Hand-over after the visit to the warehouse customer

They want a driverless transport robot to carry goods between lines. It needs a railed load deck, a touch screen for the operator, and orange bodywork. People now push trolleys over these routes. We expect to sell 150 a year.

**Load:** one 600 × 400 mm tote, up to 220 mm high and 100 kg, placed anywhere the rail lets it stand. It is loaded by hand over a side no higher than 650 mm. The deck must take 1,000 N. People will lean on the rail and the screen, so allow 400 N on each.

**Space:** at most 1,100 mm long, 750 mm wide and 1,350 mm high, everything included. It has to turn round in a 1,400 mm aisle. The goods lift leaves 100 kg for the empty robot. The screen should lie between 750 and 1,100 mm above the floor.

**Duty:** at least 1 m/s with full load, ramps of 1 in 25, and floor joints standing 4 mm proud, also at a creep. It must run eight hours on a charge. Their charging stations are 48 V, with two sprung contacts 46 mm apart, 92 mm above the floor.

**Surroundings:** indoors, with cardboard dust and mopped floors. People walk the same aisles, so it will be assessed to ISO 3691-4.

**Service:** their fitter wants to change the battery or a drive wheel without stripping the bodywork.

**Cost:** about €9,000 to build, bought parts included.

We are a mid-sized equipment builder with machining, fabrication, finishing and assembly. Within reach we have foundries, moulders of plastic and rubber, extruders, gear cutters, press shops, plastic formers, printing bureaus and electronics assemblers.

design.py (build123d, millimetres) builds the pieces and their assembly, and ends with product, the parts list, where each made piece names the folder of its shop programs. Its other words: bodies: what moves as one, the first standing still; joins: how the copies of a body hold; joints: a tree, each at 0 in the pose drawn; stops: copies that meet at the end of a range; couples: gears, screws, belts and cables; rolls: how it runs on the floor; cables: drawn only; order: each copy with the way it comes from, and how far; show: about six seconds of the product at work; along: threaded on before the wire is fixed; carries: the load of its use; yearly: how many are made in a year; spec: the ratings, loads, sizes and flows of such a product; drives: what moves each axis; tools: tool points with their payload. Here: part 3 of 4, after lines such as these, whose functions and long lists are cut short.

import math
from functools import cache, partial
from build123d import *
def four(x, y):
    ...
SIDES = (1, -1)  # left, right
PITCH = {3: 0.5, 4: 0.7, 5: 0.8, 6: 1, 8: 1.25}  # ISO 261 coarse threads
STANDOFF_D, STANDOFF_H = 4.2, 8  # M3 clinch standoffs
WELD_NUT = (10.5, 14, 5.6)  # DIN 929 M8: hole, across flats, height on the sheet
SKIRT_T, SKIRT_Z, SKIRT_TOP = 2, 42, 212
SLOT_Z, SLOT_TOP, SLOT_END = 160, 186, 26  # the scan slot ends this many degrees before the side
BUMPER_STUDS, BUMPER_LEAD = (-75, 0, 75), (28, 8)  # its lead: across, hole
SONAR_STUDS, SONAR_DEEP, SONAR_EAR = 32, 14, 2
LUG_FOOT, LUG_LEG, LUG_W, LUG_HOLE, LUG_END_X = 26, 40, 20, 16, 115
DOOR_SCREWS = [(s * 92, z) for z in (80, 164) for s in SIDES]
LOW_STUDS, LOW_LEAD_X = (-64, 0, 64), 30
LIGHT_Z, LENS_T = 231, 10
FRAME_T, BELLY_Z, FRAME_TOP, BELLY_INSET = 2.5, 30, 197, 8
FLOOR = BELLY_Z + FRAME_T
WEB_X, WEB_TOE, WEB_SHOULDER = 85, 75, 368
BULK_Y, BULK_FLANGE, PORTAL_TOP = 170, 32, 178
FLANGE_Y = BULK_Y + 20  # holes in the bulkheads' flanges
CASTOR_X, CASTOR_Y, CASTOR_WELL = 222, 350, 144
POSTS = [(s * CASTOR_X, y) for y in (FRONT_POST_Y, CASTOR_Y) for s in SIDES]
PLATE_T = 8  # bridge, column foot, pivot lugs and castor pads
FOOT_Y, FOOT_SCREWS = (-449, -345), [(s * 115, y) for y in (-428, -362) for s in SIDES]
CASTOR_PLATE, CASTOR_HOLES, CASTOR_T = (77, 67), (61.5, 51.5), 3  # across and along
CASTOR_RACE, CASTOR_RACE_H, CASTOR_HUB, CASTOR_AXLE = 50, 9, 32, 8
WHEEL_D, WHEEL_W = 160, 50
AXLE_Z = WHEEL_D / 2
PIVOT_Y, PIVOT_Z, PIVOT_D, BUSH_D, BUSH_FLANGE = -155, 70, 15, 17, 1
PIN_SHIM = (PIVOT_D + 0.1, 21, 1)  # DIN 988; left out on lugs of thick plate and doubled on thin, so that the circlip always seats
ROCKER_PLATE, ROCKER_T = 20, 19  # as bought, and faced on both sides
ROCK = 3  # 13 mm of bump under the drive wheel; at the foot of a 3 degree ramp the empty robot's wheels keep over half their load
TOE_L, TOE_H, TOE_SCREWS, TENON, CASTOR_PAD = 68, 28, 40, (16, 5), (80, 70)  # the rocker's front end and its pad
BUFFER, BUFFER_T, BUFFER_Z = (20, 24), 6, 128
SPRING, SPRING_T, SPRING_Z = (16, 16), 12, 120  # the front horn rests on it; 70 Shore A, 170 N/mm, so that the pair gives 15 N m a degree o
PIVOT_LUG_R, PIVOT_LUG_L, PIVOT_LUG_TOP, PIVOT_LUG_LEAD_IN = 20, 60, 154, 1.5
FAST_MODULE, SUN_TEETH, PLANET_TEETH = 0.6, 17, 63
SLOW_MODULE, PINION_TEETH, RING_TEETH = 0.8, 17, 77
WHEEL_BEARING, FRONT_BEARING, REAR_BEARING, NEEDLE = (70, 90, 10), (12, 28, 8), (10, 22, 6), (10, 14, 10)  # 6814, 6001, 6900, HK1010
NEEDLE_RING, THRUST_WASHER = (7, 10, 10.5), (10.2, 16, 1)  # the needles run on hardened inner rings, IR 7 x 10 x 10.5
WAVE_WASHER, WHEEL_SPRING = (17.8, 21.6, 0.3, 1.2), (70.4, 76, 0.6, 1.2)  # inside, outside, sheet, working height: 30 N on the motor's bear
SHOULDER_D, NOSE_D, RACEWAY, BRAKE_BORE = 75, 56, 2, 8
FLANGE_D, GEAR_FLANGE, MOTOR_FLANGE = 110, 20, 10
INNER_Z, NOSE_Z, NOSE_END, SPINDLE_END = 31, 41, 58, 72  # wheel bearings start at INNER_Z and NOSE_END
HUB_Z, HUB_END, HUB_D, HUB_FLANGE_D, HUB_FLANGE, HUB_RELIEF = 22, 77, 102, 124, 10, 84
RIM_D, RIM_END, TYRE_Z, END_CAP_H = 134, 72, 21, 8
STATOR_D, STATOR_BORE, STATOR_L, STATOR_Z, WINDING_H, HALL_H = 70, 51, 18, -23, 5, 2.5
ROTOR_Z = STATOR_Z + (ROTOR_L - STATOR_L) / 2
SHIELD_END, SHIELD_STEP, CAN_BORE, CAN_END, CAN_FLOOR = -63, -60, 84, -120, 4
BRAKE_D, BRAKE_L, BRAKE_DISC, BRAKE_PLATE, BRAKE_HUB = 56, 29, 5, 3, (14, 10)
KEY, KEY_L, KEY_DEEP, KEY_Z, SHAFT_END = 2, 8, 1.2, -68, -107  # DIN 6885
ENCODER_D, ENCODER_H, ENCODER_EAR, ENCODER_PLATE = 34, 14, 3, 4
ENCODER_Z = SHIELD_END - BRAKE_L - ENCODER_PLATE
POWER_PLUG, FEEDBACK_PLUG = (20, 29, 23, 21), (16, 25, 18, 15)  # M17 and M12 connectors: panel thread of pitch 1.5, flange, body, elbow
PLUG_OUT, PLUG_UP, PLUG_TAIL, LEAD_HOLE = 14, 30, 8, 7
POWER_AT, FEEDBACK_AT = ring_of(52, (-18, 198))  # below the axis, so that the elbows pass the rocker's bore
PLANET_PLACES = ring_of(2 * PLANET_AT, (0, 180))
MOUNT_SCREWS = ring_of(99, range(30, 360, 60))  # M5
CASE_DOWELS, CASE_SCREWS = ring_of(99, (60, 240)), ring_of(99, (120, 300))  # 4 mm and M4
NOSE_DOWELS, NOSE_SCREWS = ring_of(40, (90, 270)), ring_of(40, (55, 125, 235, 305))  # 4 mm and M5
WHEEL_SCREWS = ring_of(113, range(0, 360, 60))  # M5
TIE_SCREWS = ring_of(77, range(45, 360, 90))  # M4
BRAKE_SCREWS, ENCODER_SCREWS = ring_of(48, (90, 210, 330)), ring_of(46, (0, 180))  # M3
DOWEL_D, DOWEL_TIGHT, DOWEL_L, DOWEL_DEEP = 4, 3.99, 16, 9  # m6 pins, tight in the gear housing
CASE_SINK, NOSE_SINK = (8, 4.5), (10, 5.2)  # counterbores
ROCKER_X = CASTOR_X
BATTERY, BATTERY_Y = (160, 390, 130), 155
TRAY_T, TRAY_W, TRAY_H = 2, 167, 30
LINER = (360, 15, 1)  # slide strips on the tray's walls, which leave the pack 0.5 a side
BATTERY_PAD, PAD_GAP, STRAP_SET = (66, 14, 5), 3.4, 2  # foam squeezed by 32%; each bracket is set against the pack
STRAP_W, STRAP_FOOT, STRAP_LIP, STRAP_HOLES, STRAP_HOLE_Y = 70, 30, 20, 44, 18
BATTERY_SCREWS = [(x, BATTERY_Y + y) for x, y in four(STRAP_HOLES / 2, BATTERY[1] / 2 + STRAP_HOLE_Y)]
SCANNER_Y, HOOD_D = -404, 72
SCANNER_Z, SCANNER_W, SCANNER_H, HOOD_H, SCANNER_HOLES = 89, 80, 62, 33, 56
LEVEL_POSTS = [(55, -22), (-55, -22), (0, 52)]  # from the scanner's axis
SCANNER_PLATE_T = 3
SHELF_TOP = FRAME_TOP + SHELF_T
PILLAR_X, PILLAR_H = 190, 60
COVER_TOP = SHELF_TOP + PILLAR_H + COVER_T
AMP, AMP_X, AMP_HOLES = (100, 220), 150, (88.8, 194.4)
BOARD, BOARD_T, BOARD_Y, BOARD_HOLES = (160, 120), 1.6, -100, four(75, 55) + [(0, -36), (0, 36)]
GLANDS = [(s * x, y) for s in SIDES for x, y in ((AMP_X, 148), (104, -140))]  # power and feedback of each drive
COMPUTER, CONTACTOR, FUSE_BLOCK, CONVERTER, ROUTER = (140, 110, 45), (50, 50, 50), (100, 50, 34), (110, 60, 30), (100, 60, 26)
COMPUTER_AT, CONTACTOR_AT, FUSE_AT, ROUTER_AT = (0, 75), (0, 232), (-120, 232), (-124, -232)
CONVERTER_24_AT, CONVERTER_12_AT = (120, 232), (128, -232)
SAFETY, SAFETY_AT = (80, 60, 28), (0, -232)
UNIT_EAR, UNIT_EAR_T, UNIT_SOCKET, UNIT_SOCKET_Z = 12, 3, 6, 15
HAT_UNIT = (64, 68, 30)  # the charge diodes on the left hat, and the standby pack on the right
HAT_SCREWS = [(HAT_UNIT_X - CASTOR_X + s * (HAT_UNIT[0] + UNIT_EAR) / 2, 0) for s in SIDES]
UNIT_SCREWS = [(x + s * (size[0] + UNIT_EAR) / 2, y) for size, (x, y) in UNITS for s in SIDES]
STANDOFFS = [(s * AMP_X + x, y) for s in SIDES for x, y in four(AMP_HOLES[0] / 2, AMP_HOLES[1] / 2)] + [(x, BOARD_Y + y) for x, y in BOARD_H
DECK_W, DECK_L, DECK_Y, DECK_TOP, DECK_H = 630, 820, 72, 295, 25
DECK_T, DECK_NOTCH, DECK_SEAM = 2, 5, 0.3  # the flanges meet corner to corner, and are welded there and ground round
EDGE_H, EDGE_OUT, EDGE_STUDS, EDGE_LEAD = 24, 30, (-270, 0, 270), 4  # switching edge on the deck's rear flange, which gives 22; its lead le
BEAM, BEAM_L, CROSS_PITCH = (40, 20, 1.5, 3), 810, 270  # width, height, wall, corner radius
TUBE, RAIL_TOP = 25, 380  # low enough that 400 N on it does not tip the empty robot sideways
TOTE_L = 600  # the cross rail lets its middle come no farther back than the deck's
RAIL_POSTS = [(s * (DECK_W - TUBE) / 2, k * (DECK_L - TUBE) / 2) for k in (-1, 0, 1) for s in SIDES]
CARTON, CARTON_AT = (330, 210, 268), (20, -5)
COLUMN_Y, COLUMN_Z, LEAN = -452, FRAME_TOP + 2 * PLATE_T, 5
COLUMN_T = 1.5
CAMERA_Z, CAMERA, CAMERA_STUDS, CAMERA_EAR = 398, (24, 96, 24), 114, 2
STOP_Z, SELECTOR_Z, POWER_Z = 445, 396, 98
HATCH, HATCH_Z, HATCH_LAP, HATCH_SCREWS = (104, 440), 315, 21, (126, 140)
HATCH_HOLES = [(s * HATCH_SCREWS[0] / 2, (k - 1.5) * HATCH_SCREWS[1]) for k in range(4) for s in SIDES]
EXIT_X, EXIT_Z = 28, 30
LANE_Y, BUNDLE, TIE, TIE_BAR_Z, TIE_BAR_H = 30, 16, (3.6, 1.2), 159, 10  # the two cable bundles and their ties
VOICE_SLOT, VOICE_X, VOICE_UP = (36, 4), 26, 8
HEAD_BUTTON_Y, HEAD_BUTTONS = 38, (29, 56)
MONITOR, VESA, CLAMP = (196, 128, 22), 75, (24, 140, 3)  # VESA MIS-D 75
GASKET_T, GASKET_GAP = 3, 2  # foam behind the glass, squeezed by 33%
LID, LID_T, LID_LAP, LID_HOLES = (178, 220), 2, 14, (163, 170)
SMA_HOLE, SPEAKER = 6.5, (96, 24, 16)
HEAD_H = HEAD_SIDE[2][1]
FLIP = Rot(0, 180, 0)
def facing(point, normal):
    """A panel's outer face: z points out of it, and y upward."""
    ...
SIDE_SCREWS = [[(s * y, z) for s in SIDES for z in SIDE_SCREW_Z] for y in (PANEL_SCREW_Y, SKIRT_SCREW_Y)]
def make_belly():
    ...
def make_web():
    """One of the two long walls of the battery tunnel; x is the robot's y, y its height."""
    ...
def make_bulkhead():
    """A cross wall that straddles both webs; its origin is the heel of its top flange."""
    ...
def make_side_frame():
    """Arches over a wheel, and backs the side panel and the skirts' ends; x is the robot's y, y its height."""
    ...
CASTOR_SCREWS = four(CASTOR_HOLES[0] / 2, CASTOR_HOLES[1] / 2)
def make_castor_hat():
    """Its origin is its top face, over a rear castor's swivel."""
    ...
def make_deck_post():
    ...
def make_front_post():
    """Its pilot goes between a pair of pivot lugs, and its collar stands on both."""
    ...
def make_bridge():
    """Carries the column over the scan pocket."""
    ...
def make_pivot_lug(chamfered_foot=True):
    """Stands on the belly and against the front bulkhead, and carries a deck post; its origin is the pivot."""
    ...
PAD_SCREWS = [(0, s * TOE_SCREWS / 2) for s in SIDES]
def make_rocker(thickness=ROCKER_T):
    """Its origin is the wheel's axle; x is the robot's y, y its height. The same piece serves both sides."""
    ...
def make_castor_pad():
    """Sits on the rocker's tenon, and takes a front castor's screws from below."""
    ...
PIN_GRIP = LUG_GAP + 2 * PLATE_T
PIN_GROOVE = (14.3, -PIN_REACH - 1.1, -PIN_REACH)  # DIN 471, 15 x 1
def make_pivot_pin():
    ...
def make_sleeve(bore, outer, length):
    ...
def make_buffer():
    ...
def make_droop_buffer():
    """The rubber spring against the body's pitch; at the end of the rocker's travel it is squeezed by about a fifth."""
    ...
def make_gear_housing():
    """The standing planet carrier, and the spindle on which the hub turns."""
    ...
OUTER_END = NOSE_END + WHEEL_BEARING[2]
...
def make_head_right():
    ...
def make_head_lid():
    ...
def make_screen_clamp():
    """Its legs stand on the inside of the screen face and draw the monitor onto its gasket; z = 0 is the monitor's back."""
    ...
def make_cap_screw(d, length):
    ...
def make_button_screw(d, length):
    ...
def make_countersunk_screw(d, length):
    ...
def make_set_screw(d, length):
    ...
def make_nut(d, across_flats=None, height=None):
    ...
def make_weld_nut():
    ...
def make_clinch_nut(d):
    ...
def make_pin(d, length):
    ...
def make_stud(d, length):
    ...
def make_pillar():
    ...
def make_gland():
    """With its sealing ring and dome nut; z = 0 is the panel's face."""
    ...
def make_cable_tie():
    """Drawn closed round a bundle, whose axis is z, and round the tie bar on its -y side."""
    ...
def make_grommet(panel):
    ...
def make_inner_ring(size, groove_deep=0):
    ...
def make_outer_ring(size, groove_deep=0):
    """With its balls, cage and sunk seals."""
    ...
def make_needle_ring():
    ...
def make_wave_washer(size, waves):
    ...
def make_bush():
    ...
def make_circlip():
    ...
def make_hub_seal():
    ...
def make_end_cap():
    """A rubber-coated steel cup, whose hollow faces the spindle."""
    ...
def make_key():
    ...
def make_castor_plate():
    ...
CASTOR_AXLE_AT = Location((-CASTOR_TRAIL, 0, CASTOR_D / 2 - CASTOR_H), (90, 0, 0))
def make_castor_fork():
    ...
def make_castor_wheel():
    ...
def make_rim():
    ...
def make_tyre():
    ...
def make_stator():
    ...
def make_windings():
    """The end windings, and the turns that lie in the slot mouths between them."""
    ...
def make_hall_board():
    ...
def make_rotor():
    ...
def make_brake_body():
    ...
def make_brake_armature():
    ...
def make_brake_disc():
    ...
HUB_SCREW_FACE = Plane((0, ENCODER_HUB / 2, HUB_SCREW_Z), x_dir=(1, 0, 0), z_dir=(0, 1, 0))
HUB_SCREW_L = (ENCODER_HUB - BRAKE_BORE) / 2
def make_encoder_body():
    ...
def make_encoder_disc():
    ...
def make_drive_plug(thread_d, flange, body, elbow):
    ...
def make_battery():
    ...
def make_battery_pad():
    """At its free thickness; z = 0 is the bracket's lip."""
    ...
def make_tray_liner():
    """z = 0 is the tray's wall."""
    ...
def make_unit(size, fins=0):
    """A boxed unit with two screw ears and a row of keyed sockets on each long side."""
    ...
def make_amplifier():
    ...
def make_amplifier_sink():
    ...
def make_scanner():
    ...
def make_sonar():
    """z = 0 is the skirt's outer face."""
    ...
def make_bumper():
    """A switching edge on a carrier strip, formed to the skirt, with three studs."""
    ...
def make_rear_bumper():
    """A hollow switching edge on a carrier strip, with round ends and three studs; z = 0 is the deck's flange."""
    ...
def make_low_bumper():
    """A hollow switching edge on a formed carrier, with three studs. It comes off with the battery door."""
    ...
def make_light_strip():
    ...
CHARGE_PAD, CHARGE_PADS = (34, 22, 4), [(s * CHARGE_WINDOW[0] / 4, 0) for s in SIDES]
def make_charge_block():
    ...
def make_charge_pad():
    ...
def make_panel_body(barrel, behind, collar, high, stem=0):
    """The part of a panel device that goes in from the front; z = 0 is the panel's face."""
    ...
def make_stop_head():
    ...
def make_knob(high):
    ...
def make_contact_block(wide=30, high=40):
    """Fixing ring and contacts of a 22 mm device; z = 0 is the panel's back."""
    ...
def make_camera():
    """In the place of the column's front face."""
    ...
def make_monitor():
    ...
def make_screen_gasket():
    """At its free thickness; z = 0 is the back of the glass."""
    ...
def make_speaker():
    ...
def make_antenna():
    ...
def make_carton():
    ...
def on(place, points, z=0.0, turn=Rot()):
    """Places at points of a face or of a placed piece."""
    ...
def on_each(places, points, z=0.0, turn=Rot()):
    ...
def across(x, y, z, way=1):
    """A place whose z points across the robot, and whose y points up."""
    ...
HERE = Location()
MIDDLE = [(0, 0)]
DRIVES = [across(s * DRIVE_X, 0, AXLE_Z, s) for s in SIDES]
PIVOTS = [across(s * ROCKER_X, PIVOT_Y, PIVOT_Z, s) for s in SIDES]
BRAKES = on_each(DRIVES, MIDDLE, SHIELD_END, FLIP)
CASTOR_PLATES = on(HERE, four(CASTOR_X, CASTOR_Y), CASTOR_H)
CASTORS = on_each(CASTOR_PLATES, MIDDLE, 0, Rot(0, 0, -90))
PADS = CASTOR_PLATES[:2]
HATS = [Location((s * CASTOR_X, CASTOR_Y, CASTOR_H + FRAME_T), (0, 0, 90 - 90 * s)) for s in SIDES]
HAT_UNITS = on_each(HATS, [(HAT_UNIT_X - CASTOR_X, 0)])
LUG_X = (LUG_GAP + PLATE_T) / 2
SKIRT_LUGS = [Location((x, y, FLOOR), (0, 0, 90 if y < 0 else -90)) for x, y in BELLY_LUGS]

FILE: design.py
BRACKETS = [Location((0, BATTERY_Y + e * BATTERY[1] / 2, FLOOR + TRAY_T), (0, 0, 90 - 90 * e)) for e in (-1, 1)]
SONARS = [face.location for end in (-1, 1) for face in sonar_faces(end)]
SCANNER = Pos(0, SCANNER_Y, SCANNER_Z)
DECK = Pos(0, DECK_Y, DECK_TOP)
EDGE = DECK * EDGE_FACE.location
LIGHTS = [Pos(0, 0, LIGHT_Z), Pos(0, 0, LIGHT_Z) * FLIP]
SERVICE = COLUMN * COLUMN_BACK.location * Pos(0, HATCH_Z, 0)
SCREEN_AT, LID_AT = HEAD * SCREEN_FACE.offset(GASKET_GAP).location, HEAD * LID_FACE.location
SPEAKER_AT = HEAD * CHIN_FACE.location * Pos(0, SPEAKER[1] / 2 - VOICE_UP + 2, -COLUMN_T)
STOPS = [COLUMN * column_side_face(1, STOP_Z).location, REAR_STOP_FACE.location]
SELECTOR = COLUMN * column_side_face(1, SELECTOR_Z).location
BUTTONS = [COLUMN * column_side_face(-1, POWER_Z).location] + [HEAD * right_cheek_face(z).location for z in HEAD_BUTTONS]

BOARD_Z = FRAME_TOP + STANDOFF_H
AMPS = on(HERE, [(s * AMP_X, 0) for s in SIDES], BOARD_Z)
HALL_Z = STATOR_Z - STATOR_L - WINDING_H - HALL_H

if __name__ == "__main__":
    def copies(places, piece):
        return [place * piece for place in places]

    assembly = Compound(children=[
        Pos(0, 0, BELLY_Z) * make_belly(),  # Belly plate-1
        *copies([across(s * (WEB_X + FRAME_T / 2), 0, 0) for s in SIDES], make_web()),  # Web
        *copies([Location((0, e * BULK_Y, FRAME_TOP), (0, 0, 90 - 90 * e)) for e in (-1, 1)], make_bulkhead()),  # Bulkhead
        *copies(on_each(SIDE_FACES, MIDDLE, -SKIRT_T), make_side_frame()),  # Side frame
        *copies(on_each(SIDE_FACES, sum(SIDE_SCREWS, []), -SKIRT_T - FRAME_T, FLIP), make_clinch_nut(3)),  # Side nut
        *copies(HATS, make_castor_hat()),  # Castor hat
        *copies(HATS, make_deck_post()),  # Deck post
        *copies(on(HERE, POSTS[:2], PIVOT_LUG_TOP), make_front_post()),  # Front post
        Pos(0, 0, FRAME_TOP) * make_bridge(),  # Column bridge-1
        *copies([across(s * (ROCKER_X + k * LUG_X), PIVOT_Y, PIVOT_Z) for s in SIDES for k in SIDES], make_pivot_lug()),  # Pivot lug
        *copies(on(HERE, BATTERY_SCREWS, BELLY_Z, FLIP) + on(HERE, four(PILLAR_X, FLANGE_Y), FRAME_TOP - FRAME_T, FLIP), make_clinch_nut(6)),  # Frame nut

        *copies(CASTOR_PLATES, make_castor_plate()),  # Castor plate
        *copies(CASTORS, make_castor_fork()),  # Castor fork
        *copies([place * CASTOR_AXLE_AT for place in CASTORS], make_castor_wheel()),  # Castor wheel
        *copies(on_each(CASTOR_PLATES, CASTOR_SCREWS, -CASTOR_T, FLIP), make_cap_screw(8, 12)),  # Castor screw
        *copies(on_each(HATS, CASTOR_SCREWS), make_weld_nut()),  # Castor nut

        *copies([across(s * ROCKER_X, 0, AXLE_Z) for s in SIDES], make_rocker()),  # Rocker
        *copies([place * turn * Pos(0, 0, ROCKER_T / 2) for place in PIVOTS for turn in (Rot(), FLIP)], make_bush()),  # Pivot bush
        *copies(on_each(PIVOTS, MIDDLE, PIN_GRIP / 2), make_pivot_pin()),  # Pivot pin
        *copies(on_each(PIVOTS, MIDDLE, -PIN_GRIP / 2, FLIP), make_sleeve(*PIN_SHIM)),  # Pivot shim
        *copies(on_each(PIVOTS, MIDDLE, PIN_GRIP / 2 + PIN_GROOVE[1] + 0.05), make_circlip()),  # Circlip
        *copies(PADS, make_castor_pad()),  # Castor pad
        *copies(on_each(PADS, PAD_SCREWS, PLATE_T + TOE_H), make_cap_screw(8, 35)),  # Pad screw
        *copies([facing((s * ROCKER_X, -BULK_Y - FRAME_T, SPRING_Z), (0, -1, 0)).location for s in SIDES], make_droop_buffer()),  # Droop buffer
        *copies([facing((s * ROCKER_X, -BULK_Y, BUFFER_Z), (0, 1, 0)).location for s in SIDES], make_buffer()),  # Bump buffer

        *copies(DRIVES, make_motor_housing()),  # Motor housing
        *copies(on_each(DRIVES, MIDDLE, STATOR_Z), make_stator()),  # Stator
        *copies(on_each(DRIVES, MIDDLE, STATOR_Z), make_windings()),  # Stator windings
        *copies(on_each(DRIVES, MIDDLE, HALL_Z), make_hall_board()),  # Hall board
        *copies(DRIVES, make_rotor_shaft()),  # Rotor shaft
        *copies(on_each(DRIVES, MIDDLE, ROTOR_Z), make_rotor()),  # Rotor
        *copies(on_each(DRIVES, MIDDLE, FRONT_BACK), make_inner_ring(FRONT_BEARING)),  # Front bearing inner
        *copies(on_each(DRIVES, MIDDLE, FRONT_BACK), make_outer_ring(FRONT_BEARING)),  # Front bearing outer
        *copies(on_each(DRIVES, MIDDLE, REAR_BACK), make_inner_ring(REAR_BEARING)),  # Rear bearing inner
        *copies(on_each(DRIVES, MIDDLE, REAR_BACK), make_outer_ring(REAR_BEARING)),  # Rear bearing outer
        *copies(on_each(DRIVES, MIDDLE, WASHER_Z), make_wave_washer(WAVE_WASHER, 3)),  # Wave washer
        *copies(DRIVES, make_end_shield()),  # End shield
        *copies([place * Plane((0, KEY_FLOOR, KEY_Z), x_dir=(0, 0, 1), z_dir=(0, 1, 0)).location for place in DRIVES], make_key()),  # Brake key
        *copies(BRAKES, make_brake_disc()),  # Brake disc
        *copies(on_each(BRAKES, MIDDLE, BRAKE_DISC), make_brake_armature()),  # Brake armature
        *copies(BRAKES, make_brake_body()),  # Brake body
        *copies(on_each(BRAKES, MIDDLE, BRAKE_L), make_encoder_plate()),  # Encoder plate
        *copies(on_each(DRIVES, BRAKE_SCREWS, ENCODER_Z, FLIP), make_cap_screw(3, 40)),  # Brake screw
        *copies(on_each(DRIVES, MIDDLE, ENCODER_Z, FLIP), make_encoder_body()),  # Encoder
        *copies(on_each(DRIVES, MIDDLE, ENCODER_Z, FLIP), make_encoder_disc()),  # Encoder disc
        *copies([place * HUB_SCREW_FACE.location for place in on_each(DRIVES, MIDDLE, ENCODER_Z, FLIP)], make_set_screw(3, HUB_SCREW_L)),  # Disc screw
        *copies(on_each(DRIVES, ENCODER_SCREWS, ENCODER_Z - ENCODER_EAR, FLIP), make_cap_screw(3, 6)),  # Encoder screw
        *copies(DRIVES, make_brake_cover()),  # Brake cover
        *copies(on_each(DRIVES, TIE_SCREWS, CAN_END, FLIP), make_cap_screw(4, 75)),  # Tie screw
        *copies(on_each(DRIVES, [POWER_AT], CAN_END, FLIP), make_drive_plug(*POWER_PLUG)),  # Power connector
        *copies(on_each(DRIVES, [POWER_AT], CAN_END + CAN_FLOOR), make_nut(POWER_PLUG[0], 23, 3)),  # Power connector nut
        *copies(on_each(DRIVES, [FEEDBACK_AT], CAN_END, FLIP), make_drive_plug(*FEEDBACK_PLUG)),  # Feedback connector
        *copies(on_each(DRIVES, [FEEDBACK_AT], CAN_END + CAN_FLOOR), make_nut(FEEDBACK_PLUG[0], 19, 3)),  # Feedback connector nut
        *copies([spot for place in DRIVES for z in (-NEEDLE[2] - 0.3, NOSE_END + 0.3) for spot in on(place, PLANET_PLACES, z)], make_sleeve(*NEEDLE)),  # Needle bearing
        *copies([spot for place in DRIVES for z in (PLANET_ENDS[0], JOURNAL_Z[1]) for spot in on(place, PLANET_PLACES, z)], make_needle_ring()),  # Needle inner ring
        *copies([spot for place in DRIVES for z in (0, NOSE_END - THRUST_WASHER[2]) for spot in on(place, PLANET_PLACES, z)], make_sleeve(*THRUST_WASHER)),  # Thrust washer
        *copies(on_each(DRIVES, PLANET_PLACES), make_planet()),  # Planet
        *copies(DRIVES, make_gear_housing()),  # Gear housing
        *copies([spot for place in DRIVES for spot in on(place, CASE_DOWELS, DOWEL_DEEP - 1 - DOWEL_L) + on(place, NOSE_DOWELS, NOSE_END - DOWEL_DEEP + 1)], make_pin(DOWEL_D, DOWEL_L)),  # Dowel
        *copies(on_each(DRIVES, CASE_SCREWS, CASE_SINK[1] - MOTOR_FLANGE, FLIP), make_cap_screw(4, 16)),  # Case screw
        *copies([place * Pos(0, 0, z) for place in DRIVES for z in (INNER_Z, NOSE_END)], make_inner_ring(WHEEL_BEARING, RACEWAY)),  # Wheel bearing inner
        *copies([place * Pos(0, 0, z) for place in DRIVES for z in (INNER_Z, NOSE_END)], make_outer_ring(WHEEL_BEARING, RACEWAY)),  # Wheel bearing outer
        *copies(on_each(DRIVES, MIDDLE, HUB_Z + 0.5), make_hub_seal()),  # Hub seal
        *copies(DRIVES, make_hub()),  # Hub
        *copies(on_each(DRIVES, MIDDLE, OUTER_END), make_wave_washer(WHEEL_SPRING, 6)),  # Wheel bearing spring
        *copies(DRIVES, make_spindle_cap()),  # Spindle cap
        *copies(on_each(DRIVES, NOSE_SCREWS, SPINDLE_END - NOSE_SINK[1]), make_cap_screw(5, 20)),  # Spindle screw
        *copies(DRIVES, make_rim()),  # Wheel rim
        *copies(DRIVES, make_tyre()),  # Tyre
        *copies(on_each(DRIVES, MIDDLE, HUB_END - END_CAP_H), make_end_cap()),  # Hub cap
        *copies(on_each(DRIVES, WHEEL_SCREWS, RIM_END), make_cap_screw(5, 50)),  # Wheel screw
        *copies(on_each(DRIVES, MOUNT_SCREWS, -MOTOR_FLANGE - ROCKER_T, FLIP), make_cap_screw(5, 40)),  # Drive screw

        Pos(0, BATTERY_Y, FLOOR) * make_battery_tray(),  # Battery tray-1
        *copies([across(s * (TRAY_W / 2 - TRAY_T), BATTERY_Y, FLOOR + TRAY_H - LINER[1] / 2 - 2, -s) for s in SIDES], make_tray_liner()),  # Tray liner
        Pos(0, BATTERY_Y, FLOOR + TRAY_T) * make_battery(),  # Battery-1
        *copies(BRACKETS, make_battery_bracket()),  # Battery bracket
        *copies(on_each(BRACKETS, [(0, BATTERY_PAD[1] / 2 - STRAP_LIP)], BATTERY[2] + PAD_GAP), make_battery_pad()),  # Battery pad
        *copies(on(HERE, BATTERY_SCREWS, FLOOR + 2 * TRAY_T), make_cap_screw(6, 12)),  # Battery screw
        HAT_UNITS[0] * make_unit(HAT_UNIT, 6),  # Charge diodes-1
        HAT_UNITS[1] * make_unit(HAT_UNIT),  # Standby pack-1
        *copies(on_each(HATS, HAT_SCREWS, -FRAME_T, FLIP), make_clinch_nut(4)),  # Diode nut
        *copies(on_each(HATS, HAT_SCREWS, UNIT_EAR_T), make_button_screw(4, 8)),  # Diode screw
        SCANNER * make_scanner(),  # Laser scanner-1
        SCANNER * make_scanner_plate(),  # Scanner plate-1
        *copies(on(SCANNER, SCANNER_SCREWS, -SCANNER_PLATE_T, FLIP), make_button_screw(5, 10)),  # Scanner screw
        *copies(on(SCANNER, LEVEL_POSTS, BELLY_Z - SCANNER_Z, FLIP), make_button_screw(6, 65)),  # Levelling screw
        *copies(on(SCANNER, LEVEL_POSTS, FLOOR - SCANNER_Z) + on(SCANNER, LEVEL_POSTS, -SCANNER_PLATE_T, FLIP) + on(SCANNER, LEVEL_POSTS), make_nut(6)),  # Levelling nut

        Pos(0, 0, FRAME_TOP) * make_electronics_plate(),  # Electronics plate-1
        *copies(on(HERE, UNIT_SCREWS, FRAME_TOP, FLIP), make_clinch_nut(4)),  # Unit nut
        *copies(on(HERE, STANDOFFS, FRAME_TOP), make_sleeve(3, STANDOFF_D, STANDOFF_H)),  # Standoff
        *copies(on(HERE, GLANDS, FRAME_TOP, FLIP), make_gland()),  # Cable gland
        *copies(on(HERE, GLANDS, SHELF_TOP), make_nut(16, 22, 5)),  # Gland nut
        *copies(AMPS, make_amplifier()),  # Servo amplifier
        *copies(on_each(AMPS, MIDDLE, BOARD_T), make_amplifier_sink()),  # Amplifier heat sink
        Pos(0, BOARD_Y, BOARD_Z) * make_control_board(),  # Control board-1
        *copies(on(HERE, STANDOFFS, BOARD_Z + BOARD_T), make_cap_screw(3, 6)),  # Board screw
        Pos(*COMPUTER_AT, SHELF_TOP) * make_unit(COMPUTER, 13),  # Computer-1
        Pos(*CONTACTOR_AT, SHELF_TOP) * make_unit(CONTACTOR),  # Contactor-1
        Pos(*FUSE_AT, SHELF_TOP) * make_unit(FUSE_BLOCK),  # Fuse block-1
        Pos(*ROUTER_AT, SHELF_TOP) * make_unit(ROUTER),  # Router-1
        Pos(*CONVERTER_24_AT, SHELF_TOP) * make_unit(CONVERTER, 10),  # Converter 24 V-1
        Pos(*CONVERTER_12_AT, SHELF_TOP) * make_unit(CONVERTER, 10),  # Converter 12 V-1
        Pos(*SAFETY_AT, SHELF_TOP) * make_unit(SAFETY),  # Safety controller-1
        *copies(on(HERE, UNIT_SCREWS, SHELF_TOP + UNIT_EAR_T), make_button_screw(4, 8)),  # Unit screw
        *copies(on(HERE, four(PILLAR_X, FLANGE_Y), SHELF_TOP), make_pillar()),  # Cover pillar

        HERE * make_front_skirt(),  # Front skirt-1
        Pos(0, 0, SLOT_TOP) * make_skirt_brow(),  # Skirt brow-1
        HERE * make_rear_skirt(),  # Rear skirt-1
        *copies(on_each(SIDE_FACES, MIDDLE), make_side_panel()),  # Side panel
        *copies(on_each(SIDE_FACES, sum(SIDE_SCREWS, []), -0.05), make_countersunk_screw(3, 8)),  # Side screw
        Pos(0, 0, SLOT_Z - SKIRT_T) * make_pocket_floor(),  # Pocket floor-1
        Pos(0, 0, SLOT_TOP) * make_pocket_roof(),  # Pocket roof-1
        *copies(SKIRT_LUGS, make_skirt_lug()),  # Skirt lug
        *copies(on_each(SKIRT_LUGS, [(LUG_HOLE, 0)], SKIRT_T), make_clinch_nut(5)),  # Lug nut
        *copies(on_each(SKIRT_LUGS, [(LUG_HOLE, 0)], -FRAME_T, FLIP), make_button_screw(5, 10)),  # Skirt screw
        *copies(SONARS, make_sonar()),  # Sonar
        *copies(on_each(SONARS, SONAR_EARS, 0, FLIP), make_stud(3, 8)),  # Sonar stud
        *copies(on_each(SONARS, SONAR_EARS, -SKIRT_T - SONAR_EAR, FLIP), make_nut(3)),  # Sonar nut
        HERE * make_bumper(),  # Bumper-1
        *copies(on(BUMPER_FACE, [(x, 0) for x in BUMPER_STUDS], -SKIRT_T, FLIP) + on(EDGE, [(x, 0) for x in EDGE_STUDS], -DECK_T, FLIP), make_nut(5)),  # Bumper nut
        EDGE * make_rear_bumper(),  # Rear bumper-1
        EDGE_SOCKET_FACE.location * make_panel_body(10, 12, 13, 14),  # Bumper socket-1
        EDGE_SOCKET_FACE.location * Pos(0, 0, -SKIRT_T) * FLIP * make_nut(10, 12, 2.5),  # Bumper socket nut-1
        DOOR_FACE.location * make_battery_door(),  # Battery door-1
        *copies(on(DOOR_FACE, DOOR_SCREWS, -SKIRT_T, FLIP), make_clinch_nut(4)),  # Door nut
        *copies(on(DOOR_FACE, DOOR_SCREWS, SKIRT_T), make_button_screw(4, 8)),  # Door screw
        HERE * make_low_bumper(),  # Low bumper-1
        *copies(on(LOW_FACE, [(x, 0) for x in LOW_STUDS], -SKIRT_T, FLIP), make_nut(5)),  # Low bumper nut
        CHARGE_FACE.location * make_charge_block(),  # Charging block-1
        *copies(on(CHARGE_FACE, CHARGE_PADS, 2), make_charge_pad()),  # Charging pad
        *copies(on(CHARGE_FACE, CHARGE_EARS, 0, FLIP), make_stud(4, 10)),  # Charging stud
        *copies(on(CHARGE_FACE, CHARGE_EARS, -SKIRT_T - 3, FLIP), make_nut(4)),  # Charging nut
        SWITCH_FACE.location * make_panel_body(22, 13, 44, 5),  # Main switch-1
        SWITCH_FACE.location * Pos(0, 0, 5) * make_knob(18),  # Main switch knob-1
        SWITCH_FACE.location * Pos(0, 0, -SKIRT_T) * make_contact_block(42, 44),  # Main switch contacts-1
        SOCKET_FACE.location * make_panel_body(20, 20, 26, 8),  # Charge socket-1
        SOCKET_FACE.location * Pos(0, 0, -SKIRT_T) * FLIP * make_nut(20, 23, 2),  # Charge socket nut-1

        HERE * make_top_cover(),  # Top cover-1
        *copies(LIGHTS, make_lens()),  # Light lens
        *copies(LIGHTS, make_light_strip()),  # Light strip
        *copies(on(HERE, four(PILLAR_X, FLANGE_Y), COVER_TOP), make_sleeve(6.4, 18, 1.6)),  # Cover washer
        *copies(on(HERE, four(PILLAR_X, FLANGE_Y), COVER_TOP + 1.6), make_button_screw(6, 12)),  # Cover screw

        DECK * make_deck_tray(),  # Deck tray-1
        *copies(on(DECK, [(s * CASTOR_X, 0) for s in SIDES], -DECK_T - BEAM[1] / 2), make_long_beam()),  # Long beam
        *copies(on(DECK, [(0, k * CROSS_PITCH) for k in (-1, 0, 1)], -DECK_T - BEAM[1] / 2), make_cross_beam()),  # Cross beam
        *copies(on(DECK, DECK_BOSSES), make_deck_boss()),  # Deck boss
        *copies(on(DECK, DECK_BOSSES, -0.05), make_countersunk_screw(8, 45)),  # Deck screw
        *copies([Location((s * RAIL_POSTS[0][0], DECK_Y, RAIL_TOP - TUBE / 2), (0, 0, 90 * s)) for s in SIDES], make_side_rail()),  # Side rail
        *copies([Location((0, DECK_Y - e * RAIL_POSTS[0][1], RAIL_TOP - TUBE / 2), (0, 0, 90 + 90 * e)) for e in (-1, 1)], make_end_rail()),  # End rail
        Pos(0, DECK_Y + (TOTE_L + TUBE) / 2, RAIL_TOP - TUBE / 2) * make_cross_rail(),  # Cross rail-1
        *copies(on(DECK, RAIL_POSTS), make_rail_post()),  # Rail post
        *copies(on(DECK, RAIL_POSTS), make_post_plug()),  # Post plug
        *copies(on(DECK, RAIL_POSTS, -DECK_T, FLIP), make_cap_screw(6, 10)),  # Rail screw
        Pos(*CARTON_AT, DECK_TOP) * make_carton(),  # Carton-1

        Pos(0, 0, FRAME_TOP + PLATE_T) * make_column_foot(),  # Column foot-1
        COLUMN * make_column_front(),  # Column front-1
        COLUMN * make_column_back(),  # Column back-1
        COLUMN * make_column_left(),  # Column left side-1
        COLUMN * make_column_right(),  # Column right side-1
        COLUMN * facing((0, LANE_Y - BUNDLE / 2, TIE_BAR_Z), (0, -1, 0)).location * make_tie_bar(),  # Tie bar-1
        *copies(on(COLUMN, [(s * EXIT_X, LANE_Y) for s in SIDES], TIE_BAR_Z), make_cable_tie()),  # Cable tie
        *copies(on(HERE, FOOT_SCREWS, COLUMN_Z), make_cap_screw(8, 16)),  # Column screw
        *copies(on(COLUMN * COLUMN_BACK.location, EXITS), make_grommet(COLUMN_T)),  # Column grommet
        *copies(on(SERVICE, HATCH_HOLES, -COLUMN_T, FLIP), make_clinch_nut(4)),  # Hatch nut
        SERVICE * make_service_cover(),  # Service cover-1
        *copies(on(SERVICE, HATCH_HOLES, COLUMN_T), make_button_screw(4, 8)),  # Hatch screw
        COLUMN * COLUMN_FRONT.location * make_camera(),  # Depth camera-1
        *copies(on(COLUMN * COLUMN_FRONT.location, CAMERA_EARS, 0, FLIP), make_stud(3, 8)),  # Camera stud
        *copies(on(COLUMN * COLUMN_FRONT.location, CAMERA_EARS, -COLUMN_T - CAMERA_EAR, FLIP), make_nut(3)),  # Camera nut
        *copies(STOPS, make_panel_body(22, 13, 29.5, 11, 11)),  # Stop button
        *copies(on_each(STOPS, MIDDLE, 16), make_stop_head()),  # Stop button head
        *copies([stop * Pos(0, 0, -panel) for stop, panel in zip(STOPS, (COLUMN_T, SKIRT_T))], make_contact_block()),  # Stop button contacts
        SELECTOR * make_panel_body(22, 13, 36, 11),  # Mode selector-1
        SELECTOR * Pos(0, 0, 11) * make_knob(20),  # Mode selector knob-1
        SELECTOR * Pos(0, 0, -COLUMN_T) * make_contact_block(),  # Mode selector contacts-1
        *copies(BUTTONS, make_panel_body(19, 30, 22, 2)),  # Push button
        *copies(on_each(BUTTONS, MIDDLE, -COLUMN_T, FLIP), make_nut(19, 22, 3)),  # Push button nut

        HEAD * make_head_front(),  # Head front-1
        HEAD * make_head_back(),  # Head back-1
        HEAD * make_head_left(),  # Head left cheek-1
        HEAD * make_head_right(),  # Head right cheek-1
        *copies(on(LID_AT, LID_SCREWS, -COLUMN_T, FLIP), make_clinch_nut(4)),  # Lid nut
        *copies(on(LID_AT, LID_SCREWS, LID_T), make_button_screw(4, 8)),  # Lid screw
        LID_AT * make_head_lid(),  # Head lid-1
        SCREEN_AT * make_monitor(),  # Touch screen-1
        SCREEN_AT * make_screen_gasket(),  # Screen gasket-1
        *copies(on(SCREEN_AT, [(s * VESA / 2, 0) for s in SIDES], -MONITOR[2]), make_screen_clamp()),  # Screen clamp
        *copies(on(SCREEN_AT, VESA_SCREWS, -MONITOR[2] - CLAMP[2], FLIP), make_button_screw(4, 8)),  # Screen screw
        SPEAKER_AT * make_speaker(),  # Speaker-1
        *copies(on(HEAD, ANTENNAS, HEAD_H), make_antenna()),  # Antenna
        *copies(on(HEAD, ANTENNAS, HEAD_H - COLUMN_T, FLIP), make_nut(6.35, 8, 2)),  # Antenna nut
    ])

# ---------------------------------------------------------------- the product

def each(name, *numbers):
    return [f"{name}-{n}" for n in numbers]


def first(name, count):
    return each(name, *range(1, count + 1))


def share(name, count, k):
    """The k-th set, counted from 0, of so many copies."""
    return each(name, *range(k * count + 1, (k + 1) * count + 1))


def made(name, material, finish, **more):
    return {name: {"folder": name.lower().replace(" ", "_"), "material": material, "finish": finish, **more}}


def unit(sold_as, *parts):
    """The pieces of one bought unit: (name, material, finish, grams, threads)."""
    return {name: {"bought": sold_as, "material": material, "finish": finish, "grams": grams, **({"threads": threads} if threads else {})} for name, material, finish, grams, *threads in parts}


def thread(male, d, pitch, start, end):
    return {"male": male, "d": d, "pitch": pitch, "from": list(start), "to": list(end)}


def barrel(d, pitch, length):
    return thread(True, d, pitch, (0, 0, 0), (0, 0, -length))


def at(place, x=0.0, y=0.0, z=0.0):
    return [round(v, 3) for v in (place * Pos(x, y, z)).position]


def way(place, x=0.0, y=0.0, z=1.0):
    return [round(v, 5) for v in (place * Pos(x, y, z)).position - place.position]


def put(copies, direction=None, travel=30, **more):
    copies = [copies] if isinstance(copies, str) else copies
    return {"put": copies, **({"from": list(direction), "travel": travel} if direction else {}), **more}


def pairs(a, b, how):
    """Joins each of the first copies to the second, or to its partner among them."""
    return [[one, other, how] for one, other in zip(a, [b] * len(a) if isinstance(b, str) else b)]


STEEL, SHEET_AL, BAR_AL, GEAR_STEEL = "mild steel S235", "aluminium 5052-H32", "aluminium 6061-T6", "case-hardening steel 16MnCr5"
ORANGE, BLACK, GREY = "#e2621b paint", "#17181a paint", "dark grey paint"
RING_THREAD = thread(False, 22, 1.5, (0, 0, 0), (0, 0, -13))
NAMES = ("left", "right")
ABOVE, BELOW, AHEAD, BEHIND = (0, 0, 1), (0, 0, -1), (0, -1, 0), (0, 1, 0)

PIECES = {
    **{k: v for name in ("Belly plate", "Web", "Bulkhead", "Side frame", "Castor hat", "Deck post", "Front post", "Column bridge", "Pivot lug") for k, v in made(name, STEEL, GREY).items()},
    **{k: v for name in ("Deck tray", "Long beam", "Cross beam", "Deck boss", "Side rail", "End rail", "Cross rail", "Rail post", "Post plug") for k, v in made(name, STEEL, BLACK).items()},
    **{k: v for name in ("Front skirt", "Skirt brow", "Rear skirt", "Battery door", "Side panel", "Pocket floor", "Pocket roof", "Skirt lug", "Head lid") for k, v in made(name, SHEET_AL, ORANGE).items()},
    **{k: v for name in ("Column front", "Column back", "Column left side", "Column right side", "Tie bar", "Service cover", "Head front", "Head back", "Head left cheek", "Head right cheek")
       for k, v in made(name, "steel DC01", ORANGE).items()},
    **{k: v for name in ("Battery tray", "Battery bracket", "Scanner plate", "Electronics plate", "Screen clamp") for k, v in made(name, SHEET_AL, "aluminium").items()},
    **{k: v for name in ("Rocker", "Spindle cap", "Motor housing", "Brake cover") for k, v in made(name, BAR_AL, "aluminium").items()},
    **made("Gear housing", BAR_AL, "dark grey anodised aluminium"),
    **made("Column foot", STEEL, ORANGE),
    **made("Top cover", "ABS", "#17181a plastic"),
    **made("Light lens", "acrylic", "#eef0ff plastic"),
    **made("Castor pad", STEEL, "zinc steel"),
    **made("Pivot pin", "steel C45", "zinc steel"),
    **made("Droop buffer", "rubber NR", "black rubber"),
    **made("Bump buffer", "rubber NR", "black rubber", folder="buffer"),
    **made("Hub", "alloy steel 42CrMo4", "blackened steel"),
    **made("Planet", GEAR_STEEL, "steel"),
    **made("Rotor shaft", GEAR_STEEL, "steel"),
    **made("End shield", "steel C45", "blackened steel"),
    **made("Encoder plate", STEEL, "zinc steel"),
    **made("Control board", "FR4", "green"),

    # The screws of the drives, the castors, the column, the rail and the deck go in with medium threadlocker.
    **{name: {"bought": size} for name, size in {
        "Side nut": "CLINCH M3", "Diode nut": "CLINCH M4", "Diode screw": "ISO7380 M4x8", "Door nut": "CLINCH M4", "Door screw": "ISO7380 M4x8", "Pad screw": "ISO4762 M8x35",
        "Frame nut": "CLINCH M6", "Lug nut": "CLINCH M5", "Unit nut": "CLINCH M4", "Hatch nut": "CLINCH M4", "Standoff": "STANDOFF M3x8", "Lid nut": "CLINCH M4",
        "Castor screw": "ISO4762 M8x12", "Column screw": "ISO4762 M8x16", "Drive screw": "ISO4762 M5x40", "Battery screw": "ISO4762 M6x12", "Rail screw": "ISO4762 M6x10",
        "Wheel screw": "ISO4762 M5x50", "Spindle screw": "ISO4762 M5x20", "Tie screw": "ISO4762 M4x75", "Case screw": "ISO4762 M4x16", "Brake screw": "ISO4762 M3x40",
        "Encoder screw": "ISO4762 M3x6", "Disc screw": "ISO4026 M3x4", "Board screw": "ISO4762 M3x6", "Levelling screw": "ISO7380 M6x65", "Cover screw": "ISO7380 M6x12", "Scanner screw": "ISO7380 M5x10",
        "Skirt screw": "ISO7380 M5x10", "Unit screw": "ISO7380 M4x8", "Hatch screw": "ISO7380 M4x8", "Lid screw": "ISO7380 M4x8", "Screen screw": "ISO7380 M4x8",
        "Levelling nut": "ISO4032 M6", "Bumper nut": "ISO4032 M5", "Low bumper nut": "ISO4032 M5", "Charging nut": "ISO4032 M4",
        "Sonar nut": "ISO4032 M3", "Camera nut": "ISO4032 M3", "Dowel": "ISO2338 4x16",
        "Front bearing inner": "BEARING 6001", "Front bearing outer": "BEARING 6001", "Rear bearing inner": "BEARING 6900", "Rear bearing outer": "BEARING 6900"}.items()},
    "Deck screw": {"bought": "ISO10642 M8x45", "finish": "blackened steel"},
    "Side screw": {"bought": "ISO10642 M3x8", "finish": ORANGE},
    "Sonar stud": {"bought": "STUD M3x8", "finish": ORANGE},
    "Camera stud": {"bought": "STUD M3x8", "finish": ORANGE},
    "Charging stud": {"bought": "STUD M4x10", "finish": ORANGE},
    **unit("hexagon weld nut DIN 929 M8", ("Castor nut", STEEL, GREY, 5.3, thread(False, 8, PITCH[8], (0, 0, -0.9), (0, 0, WELD_NUT[2])))),
    **unit("large washer DIN 9021 M6, nylon", ("Cover washer", "pa6", "black plastic", 0.4)),
    **unit("brass pillar M6, 60 long, stud at one end, tapped at the other",
           ("Cover pillar", "brass", "brass", 44, thread(True, 6, 1, (0, 0, -1.5), (0, 0, -10)), thread(False, 6, 1, (0, 0, PILLAR_H), (0, 0, PILLAR_H - 12)))),
    **unit("nylon screw gland M16 x 1.5 with seal, dome nut and locknut, for cables of 4.5 to 10",
           ("Cable gland", "pa6", "light grey", 6.4, barrel(16, 1.5, 7)), ("Gland nut", "pa6", "light grey", 1.3, thread(False, 16, 1.5, (0, 0, 0), (0, 0, 5)))),
    "Column grommet": {"bought": "rubber grommet for a 30 mm hole, 30 x 24, 2 mm panel", "material": "rubber", "finish": "black rubber", "grams": 4.2, "flexible": True},
    "Cable tie": {"bought": "cable tie 3.6 x 140, nylon, 180 N", "material": "pa66", "finish": "black plastic", "grams": 0.7, "flexible": True},
    "Wave washer": {"bought": "wave spring washer 21.6 x 17.8 x 0.3, 30 N, free height 2.06", "material": "spring steel", "finish": "bright steel", "grams": 0.3, "flexible": True},
    "Wheel bearing spring": {"bought": "wave spring washer 76 x 70.4 x 0.6, 150 N, free height 2.05", "material": "spring steel", "finish": "bright steel", "grams": 3, "flexible": True},
    **unit("EPDM foam tape 14 x 5, self-adhesive", ("Battery pad", "foam", "black foam", 0.7)),
    **unit("nylon slide strip 15 x 1, self-adhesive", ("Tray liner", "pa6", "white plastic", 6.2)),
    **unit("EPDM foam tape 5 x 3, self-adhesive", ("Screen gasket", "foam", "black foam", 1.5)),
    "Circlip": {"bought": "shaft circlip DIN 471 15 x 1, groove 14.3 x 1.1", "material": "spring steel", "finish": "blackened spring steel", "grams": 0.7, "flexible": True},
    **unit("shim ring 15 x 21 x 1, steel, DIN 988", ("Pivot shim", STEEL, "bright steel", 1.3)),
    **unit("flanged composite bush 15 x 17 x 9, flange 23", ("Pivot bush", "mild steel strip with sintered bronze and PTFE lining", "tin-plated steel", 4.8)),
    **unit("parallel key DIN6885 A 2 x 2 x 8, steel C45", ("Brake key", "steel C45", "bright steel", 0.2)),
    **unit("needle roller bush 10 x 14 x 10, open ends", ("Needle bearing", "case-hardened sheet steel", "bright steel", 4.1)),
    **unit("hardened and ground inner ring IR 7 x 10 x 10.5", ("Needle inner ring", "bearing steel", "ground steel", 3.1)),
    **unit("thrust washer 10 x 16 x 1, bronze", ("Thrust washer", "phosphor bronze", "bronze", 1)),
    **unit("sealed ball bearing 6814-2RS C3, 70 x 90 x 10", ("Wheel bearing inner", "bearing steel", "ground steel", 52), ("Wheel bearing outer", "bearing steel", "ground steel", 86)),
    **unit("radial shaft seal 75 x 90 x 8, NBR", ("Hub seal", "rubber NBR", "black rubber", 20)),
    **unit("gearbox end cap VK 90 x 8, NBR on a steel cup", ("Hub cap", "rubber NBR", "black rubber", 50)),
    **unit("plate castor with 30 trail, 100 high, plate and fork of 3 mm steel, wheel 75 x 30 in polyurethane, 130 kg",
           ("Castor plate", "zinc steel", "zinc steel", 168), ("Castor fork", "zinc steel", "zinc steel", 215), ("Castor wheel", "polyurethane rubber", "grey", 100)),
    **unit("drive wheel 160 x 50, polyurethane on aluminium, bore 102, 300 kg", ("Wheel rim", "aluminium", "aluminium", 660), ("Tyre", "polyurethane rubber", "black rubber", 350)),
    **unit("frameless brushless motor 70 x 18, bore 40, 48 V 8.2 A, 1.25 N m, 2400 rpm, Hall sensors",
           ("Stator", "laminated silicon steel", "steel", 161), ("Stator windings", "copper, potted", "copper", 110), ("Hall board", "FR4", "green", 3),
           ("Rotor", "steel ring with neodymium magnets", "nickel", 112)),
    **unit("power-off holding brake for servo motors, 56 x 29, bore 8, 1 N m, 24 V 9 W",
           ("Brake body", STEEL, "zinc steel", 254), ("Brake armature", STEEL, "nitrided grey steel", 51), ("Brake disc", "steel hub, aluminium disc with linings", "black linings", 25)),
    **unit("modular encoder kit 1000 pulses, 5 V, line driver, with an aluminium set-screw hub for an 8 mm shaft", ("Encoder", "PC", "black plastic", 12),
           ("Encoder disc", "aluminium", "aluminium", 3.7, thread(False, 3, PITCH[3], at(HUB_SCREW_FACE.location), at(HUB_SCREW_FACE.location, z=-HUB_SCREW_L)))),
    **unit("angled motor power connector M17 with key pin, flange seal and locknut, 3 + PE at 20 A and 2 brake poles, IP67, with its plug",
           ("Power connector", "zinc alloy", "nickel", 85, barrel(POWER_PLUG[0], 1.5, PLUG_TAIL)), ("Power connector nut", "brass", "nickel", 3.6, thread(False, POWER_PLUG[0], 1.5, (0, 0, 0), (0, 0, 3)))),
    **unit("angled signal connector M12 A with key pin, flange seal and locknut, 12 poles, 30 V 1.5 A, IP67, with its plug",
           ("Feedback connector", "zinc alloy", "nickel", 40, barrel(FEEDBACK_PLUG[0], 1.5, PLUG_TAIL)), ("Feedback connector nut", "brass", "nickel", 2.8, thread(False, FEEDBACK_PLUG[0], 1.5, (0, 0, 0), (0, 0, 3)))),
    **unit("LiFePO4 battery pack 48 V 25 Ah, 15 cells, with protection board, thermistor, 50 A fuse, plug and charge port", ("Battery", "steel case", "#2b4f8e paint", 12000)),
    **unit("lithium standby pack 24 V 0.8 Ah, with charger, protection board, thermistor and 3 A fuse", ("Standby pack", "ABS", "black plastic", 220)),
    **unit("servo amplifier 24-48 V (60 V at most), 10 A, 20 A peak, CAN, 24 V logic supply, safe torque off", ("Servo amplifier", "FR4", "green", 170), ("Amplifier heat sink", "aluminium", "black anodised aluminium", 430)),
    **unit("fanless navigation computer 12 V 25 W", ("Computer", "aluminium", "black anodised aluminium", 800)),
    **unit("DC contactor 48 V 50 A with mirror contact, coil 24 V 4 W", ("Contactor", "PA6-GF30", "black plastic", 250)),
    **unit("fuse block 58 V with return bar; fuses 30, 5, 5 and 2 A, and a separate way of 2 A", ("Fuse block", "PA6-GF30", "#b02a22 plastic", 160)),
    **unit("blocking diode module with 20 A fuse, two inputs, 60 V 20 A", ("Charge diodes", "aluminium", "aluminium", 170)),
    **unit("radio router, 5 ports, 12 V 5 W", ("Router", "aluminium", "#3d6fb0 paint", 200)),
    **unit("DC-DC converter 48 V to 24 V, 120 W", ("Converter 24 V", "aluminium", "aluminium", 280)),
    **unit("DC-DC converter 48 V to 12 V, 100 W, with remote on input", ("Converter 12 V", "aluminium", "aluminium", 280)),
    **unit("two-channel safety controller with speed monitor for two wheels, each by encoder and Hall sensors with loop-through, 24 V 5 W, outputs 2 A, CAN", ("Safety controller", "PA6-GF30", "#e8c11c plastic", 200)),
    **unit("safety laser scanner 270 degrees, 20 m, 8 switched fields, 24 V 6 W", ("Laser scanner", "aluminium", "black plastic", 600, *[thread(False, 5, 0.8, (x, y, 0), (x, y, 9)) for x, y in SCANNER_SCREWS])),
    **unit("twin ultrasonic range sensor 24 V, RS-485", ("Sonar", "ABS", "black plastic", 18)),
    **unit("safety bumper edge 22 x 12 on a formed, self-adhesive carrier, 2 NC", ("Bumper", "rubber EPDM", "black rubber", 260,
           *[thread(True, 5, 0.8, at(BUMPER_FACE.location, x), at(BUMPER_FACE.location, x, 0, -9)) for x in BUMPER_STUDS])),
    **unit("safety bumper edge 24 x 30 on a self-adhesive carrier, 22 overtravel, 2 NC, lead with M8 plug", ("Rear bumper", "rubber EPDM", "black rubber", 300,
           *[thread(True, 5, 0.8, (x, 0, 0), (x, 0, -9)) for x in EDGE_STUDS])),
    **unit("safety bumper edge 24 x 40 on a formed steel carrier, 30 overtravel, 2 NC, lead with M8 plug", ("Low bumper", "rubber EPDM", "black rubber", 480,
           *[thread(True, 5, 0.8, at(LOW_FACE.location, x), at(LOW_FACE.location, x, 0, -9)) for x in LOW_STUDS])),
    **unit("circular connector M8 A, 4 pins, panel, front mount, 30 V, 3 A, with its plug",
           ("Bumper socket", "brass", "nickel", 12, barrel(10, 0.75, 12)), ("Bumper socket nut", "brass", "nickel", 1, thread(False, 10, 0.75, (0, 0, 0), (0, 0, 2.5)))),
    **unit("LED strip 24 V 2 W, white, self-adhesive", ("Light strip", "silicone", "white plastic", 5)),
    **unit("charging contact block 2 poles, 60 V 20 A", ("Charging block", "PA6-GF30", "black plastic", 90), ("Charging pad", "copper", "copper", 26)),
    **unit("main switch for a 22 mm hole, 60 V DC 32 A", ("Main switch", "pa6", "yellow plastic", 25, barrel(22, 1.5, 13)), ("Main switch knob", "pa6", "red plastic", 8), ("Main switch contacts", "pa6", "grey plastic", 90, RING_THREAD)),
    **unit("charging socket with cap, 20 mm, 4 pins, 60 V 10 A",
           ("Charge socket", "zinc alloy", "nickel", 19, barrel(20, 1, 12)), ("Charge socket nut", "brass", "nickel", 2.4, thread(False, 20, 1, (0, 0, 0), (0, 0, 2)))),
    **unit("mushroom emergency stop, 22 mm panel hole, head 40, latching, two NC channels",
           ("Stop button", "pa6", "black plastic", 14, barrel(22, 1.5, 13)), ("Stop button head", "pa6", "red plastic", 14), ("Stop button contacts", "pa6", "grey plastic", 32, RING_THREAD)),
    **unit("selector switch 22 mm, 2 positions, spring return, 1 NO + 1 NC",
           ("Mode selector", "pa6", "black plastic", 14, barrel(22, 1.5, 13)), ("Mode selector knob", "pa6", "black plastic", 7), ("Mode selector contacts", "pa6", "grey plastic", 32, RING_THREAD)),
    **unit("stainless momentary button for a 19 mm hole, 1 NO, 5 A",
           ("Push button", "stainless steel 304", "stainless steel", 25, barrel(19, 1, 16)), ("Push button nut", "nickel brass", "nickel", 4, thread(False, 19, 1, (0, 0, 0), (0, 0, 3)))),
    **unit("depth camera, structured light, USB 5 V 2.5 W", ("Depth camera", "ABS", "black plastic", 70)),
    **unit("touch monitor 9 inch, open frame, 12 V 6 W", ("Touch screen", "glass", "#10141f plastic", 620,
           *[thread(False, 4, 0.7, (x, y, -MONITOR[2]), (x, y, 8 - MONITOR[2])) for x, y in VESA_SCREWS])),
    **unit("box loudspeaker 96 x 24, 8 ohm, 3 W, self-adhesive", ("Speaker", "ABS", "black plastic", 35)),
    **unit("whip antenna 2.4 and 5 GHz, SMA bulkhead",
           ("Antenna", "TPE", "black plastic", 16, barrel(6.35, 0.706, 9)), ("Antenna nut", "brass", "brass", 0.5, thread(False, 6.35, 0.706, (0, 0, 0), (0, 0, 2)))),
    "Carton": {"bought": "carton 330 x 210 x 268 with goods", "material": "card", "finish": "#e6e4e0 paint", "grams": 1500, "prop": True},
}

BODIES, JOINTS, COUPLES, JOINS, STOPS_MET, DRIVEN, DRIVE_STEPS = {"frame": ["Belly plate-1"]}, [], [], [], [], [], []
for k, (side, drive, pivot) in enumerate(zip(NAMES, DRIVES, PIVOTS)):
    def one(*names):
        return [f"{name}-{k + 1}" for name in names]

    out, inward = way(drive), way(drive, z=-1)
    needles, washers, dowels, planets = share("Needle bearing", 4, k), share("Thrust washer", 4, k), share("Dowel", 4, k), share("Planet", 2, k)
    inners, outers, bushes = share("Wheel bearing inner", 2, k), share("Wheel bearing outer", 2, k), share("Pivot bush", 2, k)
    rings, plugs, plug_nuts = share("Needle inner ring", 4, k), one("Power connector", "Feedback connector"), one("Power connector nut", "Feedback connector nut")
    BODIES[f"{side} rocker"] = [
        *one("Rocker", "Castor pad", "Castor plate", "Motor housing", "Stator", "Stator windings", "Hall board", "Front bearing outer", "Rear bearing outer", "Wave washer", "End shield",
             "Brake armature", "Brake body", "Encoder plate", "Encoder", "Brake cover", "Gear housing", "Wheel bearing spring", "Spindle cap"), *bushes, *needles, *washers, *dowels, *inners, *plugs, *plug_nuts,
        *[copy for name, count in (("Brake screw", 3), ("Encoder screw", 2), ("Tie screw", 4), ("Case screw", 2), ("Spindle screw", 4), ("Drive screw", 6), ("Pad screw", 2), ("Castor screw", 4))
          for copy in share(name, count, k)]]
    BODIES[f"{side} wheel"] = [*one("Hub", "Hub seal", "Wheel rim", "Tyre", "Hub cap"), *outers, *share("Wheel screw", 6, k)]
    BODIES[f"{side} rotor"] = one("Rotor shaft", "Rotor", "Front bearing inner", "Rear bearing inner", "Brake key", "Brake disc", "Encoder disc", "Disc screw")
    JOINTS += [{"name": f"{side} rocker", "type": "hinge", "on": "frame", "moves": f"{side} rocker", "at": at(pivot), "axis": [1, 0, 0], "range": [-ROCK, ROCK]}]
    JOINTS += [{"name": f"{side} {part}", "type": "hinge", "on": f"{side} rocker", "moves": f"{side} {part}", "at": at(drive, z=z), "axis": [1, 0, 0]}
               for part, z in (("wheel", TYRE_Z + WHEEL_W / 2), ("rotor", STATOR_Z - STATOR_L / 2))]
    for n, (planet, (x, y)) in enumerate(zip(planets, PLANET_PLACES), 1):
        BODIES[f"{side} planet {n}"] = [planet, *rings[n - 1::2]]
        JOINTS += [{"name": f"{side} planet {n}", "type": "hinge", "on": f"{side} rocker", "moves": f"{side} planet {n}", "at": at(drive, x, y, INNER_Z), "axis": [1, 0, 0]}]
        COUPLES += [{"follows": f"{side} planet {n}", "drive": f"{side} wheel", "ratio": RING_TEETH / PINION_TEETH, "between": [planet, *one("Hub")]},
                    {"follows": f"{side} rotor", "drive": f"{side} planet {n}", "ratio": -PLANET_TEETH / SUN_TEETH, "between": [*one("Rotor shaft"), planet]}]
    STOPS_MET += [{"joint": f"{side} rocker", "at": -ROCK, "between": one("Rocker", "Droop buffer")}, {"joint": f"{side} rocker", "at": ROCK, "between": one("Rocker", "Bump buffer")}]
    # 1.25 N m at 8.2 A and 2400 rpm, 3.05 N m at the amplifier's 20 A, through 63/17 x 77/17 = 16.8:1 at 94%: 1.2 m/s. The brake holds 16.8 N m.
    # Laden and braking, each tyre presses with about 350 N, so the brake's 210 N does not lock it on a dry floor (friction 0.6 or more).
    DRIVEN += [{"joint": f"{side} wheel", "by": one("Stator", "Rotor"), "rated": 19.5, "peak": 48, "speed": 855, "brake": True}]
    (rocker, housing, shaft, gear, cap, hub), shield = one("Rocker", "Motor housing", "Rotor shaft", "Gear housing", "Spindle cap", "Hub"), one("End shield")[0]
    JOINS += [*pairs(bushes, rocker, "press"), *pairs(needles[:2], housing, "press"), *pairs(needles[2:], cap, "press"), *pairs(rings, planets * 2, "press"),
              *pairs(dowels, gear, "press"), *pairs(outers + one("Hub seal", "Hub cap"), hub, "press"),
              *pairs(one("Front bearing inner", "Rear bearing inner"), shaft, "press"),
              *pairs(one("Stator", "Rotor"), [housing, shaft], "glue"), *pairs(one("Bump buffer", "Droop buffer"), "Bulkhead-1", "glue")]
    DRIVE_STEPS += [
        {"group": f"{side} rotor set", "steps": [put(shaft), put(one("Rotor"), inward, 90), put(one("Front bearing inner", "Front bearing outer"), out, 40),
                                                 put(one("Rear bearing inner", "Rear bearing outer"), inward, 70)]},
        {"group": f"{side} hub set", "steps": [put(hub), put(outers[:1] + inners[:1], inward, 30), put(one("Hub seal"), inward, 20), put(outers[1:] + inners[1:], out, 30)]},
        {"group": f"{side} cap set", "steps": [put(cap), put(needles[2:], inward, 20)]},
        {"group": f"{side} carrier", "steps": [put(gear), put(dowels[:2], inward, 20), put(dowels[2:], out, 20)]},
        *[{"group": f"{side} planet set {n + 1}", "steps": [put(planet), put(rings[n], inward, 20), put(rings[n + 2], out, 20)]} for n, planet in enumerate(planets)],
        {"group": f"{side} cover set", "steps": [put(one("Brake cover")), put(plugs, inward, 20), put(plug_nuts, out, 70)]},
        {"group": f"{side} drive", "steps": [
            put(housing), put(needles[:2], out, 20), put(one("Stator", "Stator windings", "Hall board"), inward, 50), put(f"@{side} rotor set", inward, 80),
            put(one("Wave washer"), inward, 60), put(shield, inward, 70),
            put(one("Brake key"), ABOVE, 50), put(one("Brake disc"), inward, 60), put(one("Brake armature", "Brake body"), inward, 60),
            put(one("Encoder plate"), inward, 30), put(share("Brake screw", 3, k), inward, 60), put(one("Encoder", "Encoder disc"), inward, 30), put(share("Encoder screw", 2, k), inward, 30),
            put(one("Disc screw"), ABOVE, 50), put(f"@{side} cover set", inward, 70), put(share("Tie screw", 4, k), inward, 110),
            put(washers[:2], out, 30), *[put(f"@{side} planet set {n}", out, 40) for n in (1, 2)], put(f"@{side} carrier", out, 90), put(share("Case screw", 2, k), inward, 160),
            put(f"@{side} hub set", out, 60), put(washers[2:], out, 30), put(one("Wheel bearing spring"), out, 30), put(f"@{side} cap set", out, 30), put(share("Spindle screw", 4, k), out, 40),
            put(one("Hub cap"), out, 20), put(one("Wheel rim", "Tyre"), out, 60), put(share("Wheel screw", 6, k), out, 60)]},
        {"group": f"{side} rocker set", "steps": [
            put(rocker), put(bushes[:1], out, 20), put(bushes[1:], inward, 20), put(f"@{side} drive", out, 170), put(share("Drive screw", 6, k), inward, 160),
            put(one("Castor pad"), BELOW), put(share("Pad screw", 2, k), ABOVE, 50), put(one("Castor plate", "Castor fork", "Castor wheel"), BELOW), put(share("Castor screw", 4, k), BELOW, 100)]},
        put(one("Droop buffer"), AHEAD), put(one("Bump buffer"), BEHIND, 70), put(f"@{side} rocker set", BELOW, 140), put(one("Pivot pin"), out, 110),
        put(one("Pivot shim"), inward, 20), put(one("Circlip"), inward, 20)]

for n, (castor, carrier) in enumerate(zip(CASTORS, ("left rocker", "right rocker", "frame", "frame")), 1):
    BODIES[f"castor {n} fork"], BODIES[f"castor {n} wheel"] = each("Castor fork", n), each("Castor wheel", n)
    JOINTS += [{"name": f"castor {n} swivel", "type": "hinge", "on": carrier, "moves": f"castor {n} fork", "at": at(castor, z=-CASTOR_RACE_H), "axis": [0, 0, 1]},
               {"name": f"castor {n} axle", "type": "hinge", "on": f"castor {n} fork", "moves": f"castor {n} wheel", "at": at(castor * CASTOR_AXLE_AT), "axis": [1, 0, 0]}]

JOINS += [
    # frame, deck and rail: MAG fillet welds
    *pairs(first("Web", 2) + first("Bulkhead", 2) + first("Castor hat", 2) + first("Pivot lug", 4), "Belly plate-1", "weld"),
    *[join for other in ("Belly plate-1", "Bulkhead-1", "Bulkhead-2") for join in pairs(first("Side frame", 2), other, "weld")],
    *pairs(first("Pivot lug", 4), each("Front post", 1, 1, 2, 2), "weld"), *pairs(first("Castor nut", 8), ["Castor hat-1"] * 4 + ["Castor hat-2"] * 4, "weld"),
    *pairs(first("Castor hat", 2), first("Web", 2), "weld"), *pairs(first("Deck post", 2), first("Castor hat", 2), "weld"), *pairs(first("Pivot lug", 4), "Bulkhead-1", "weld"),
    *[join for other in ("Bulkhead-1", "Bulkhead-2", "Column bridge-1") for join in pairs(first("Web", 2), other, "weld")],
    *pairs(first("Long beam", 2) + first("Cross beam", 3), "Deck tray-1", "weld"), *pairs(first("Deck boss", 4), first("Long beam", 2) * 2, "weld"),
    *[join for beam in first("Long beam", 2) for join in pairs(first("Cross beam", 3), beam, "weld")],
    *[join for rail in first("End rail", 2) for join in pairs(first("Side rail", 2), rail, "weld")], *pairs(first("Side rail", 2), "Cross rail-1", "weld"),
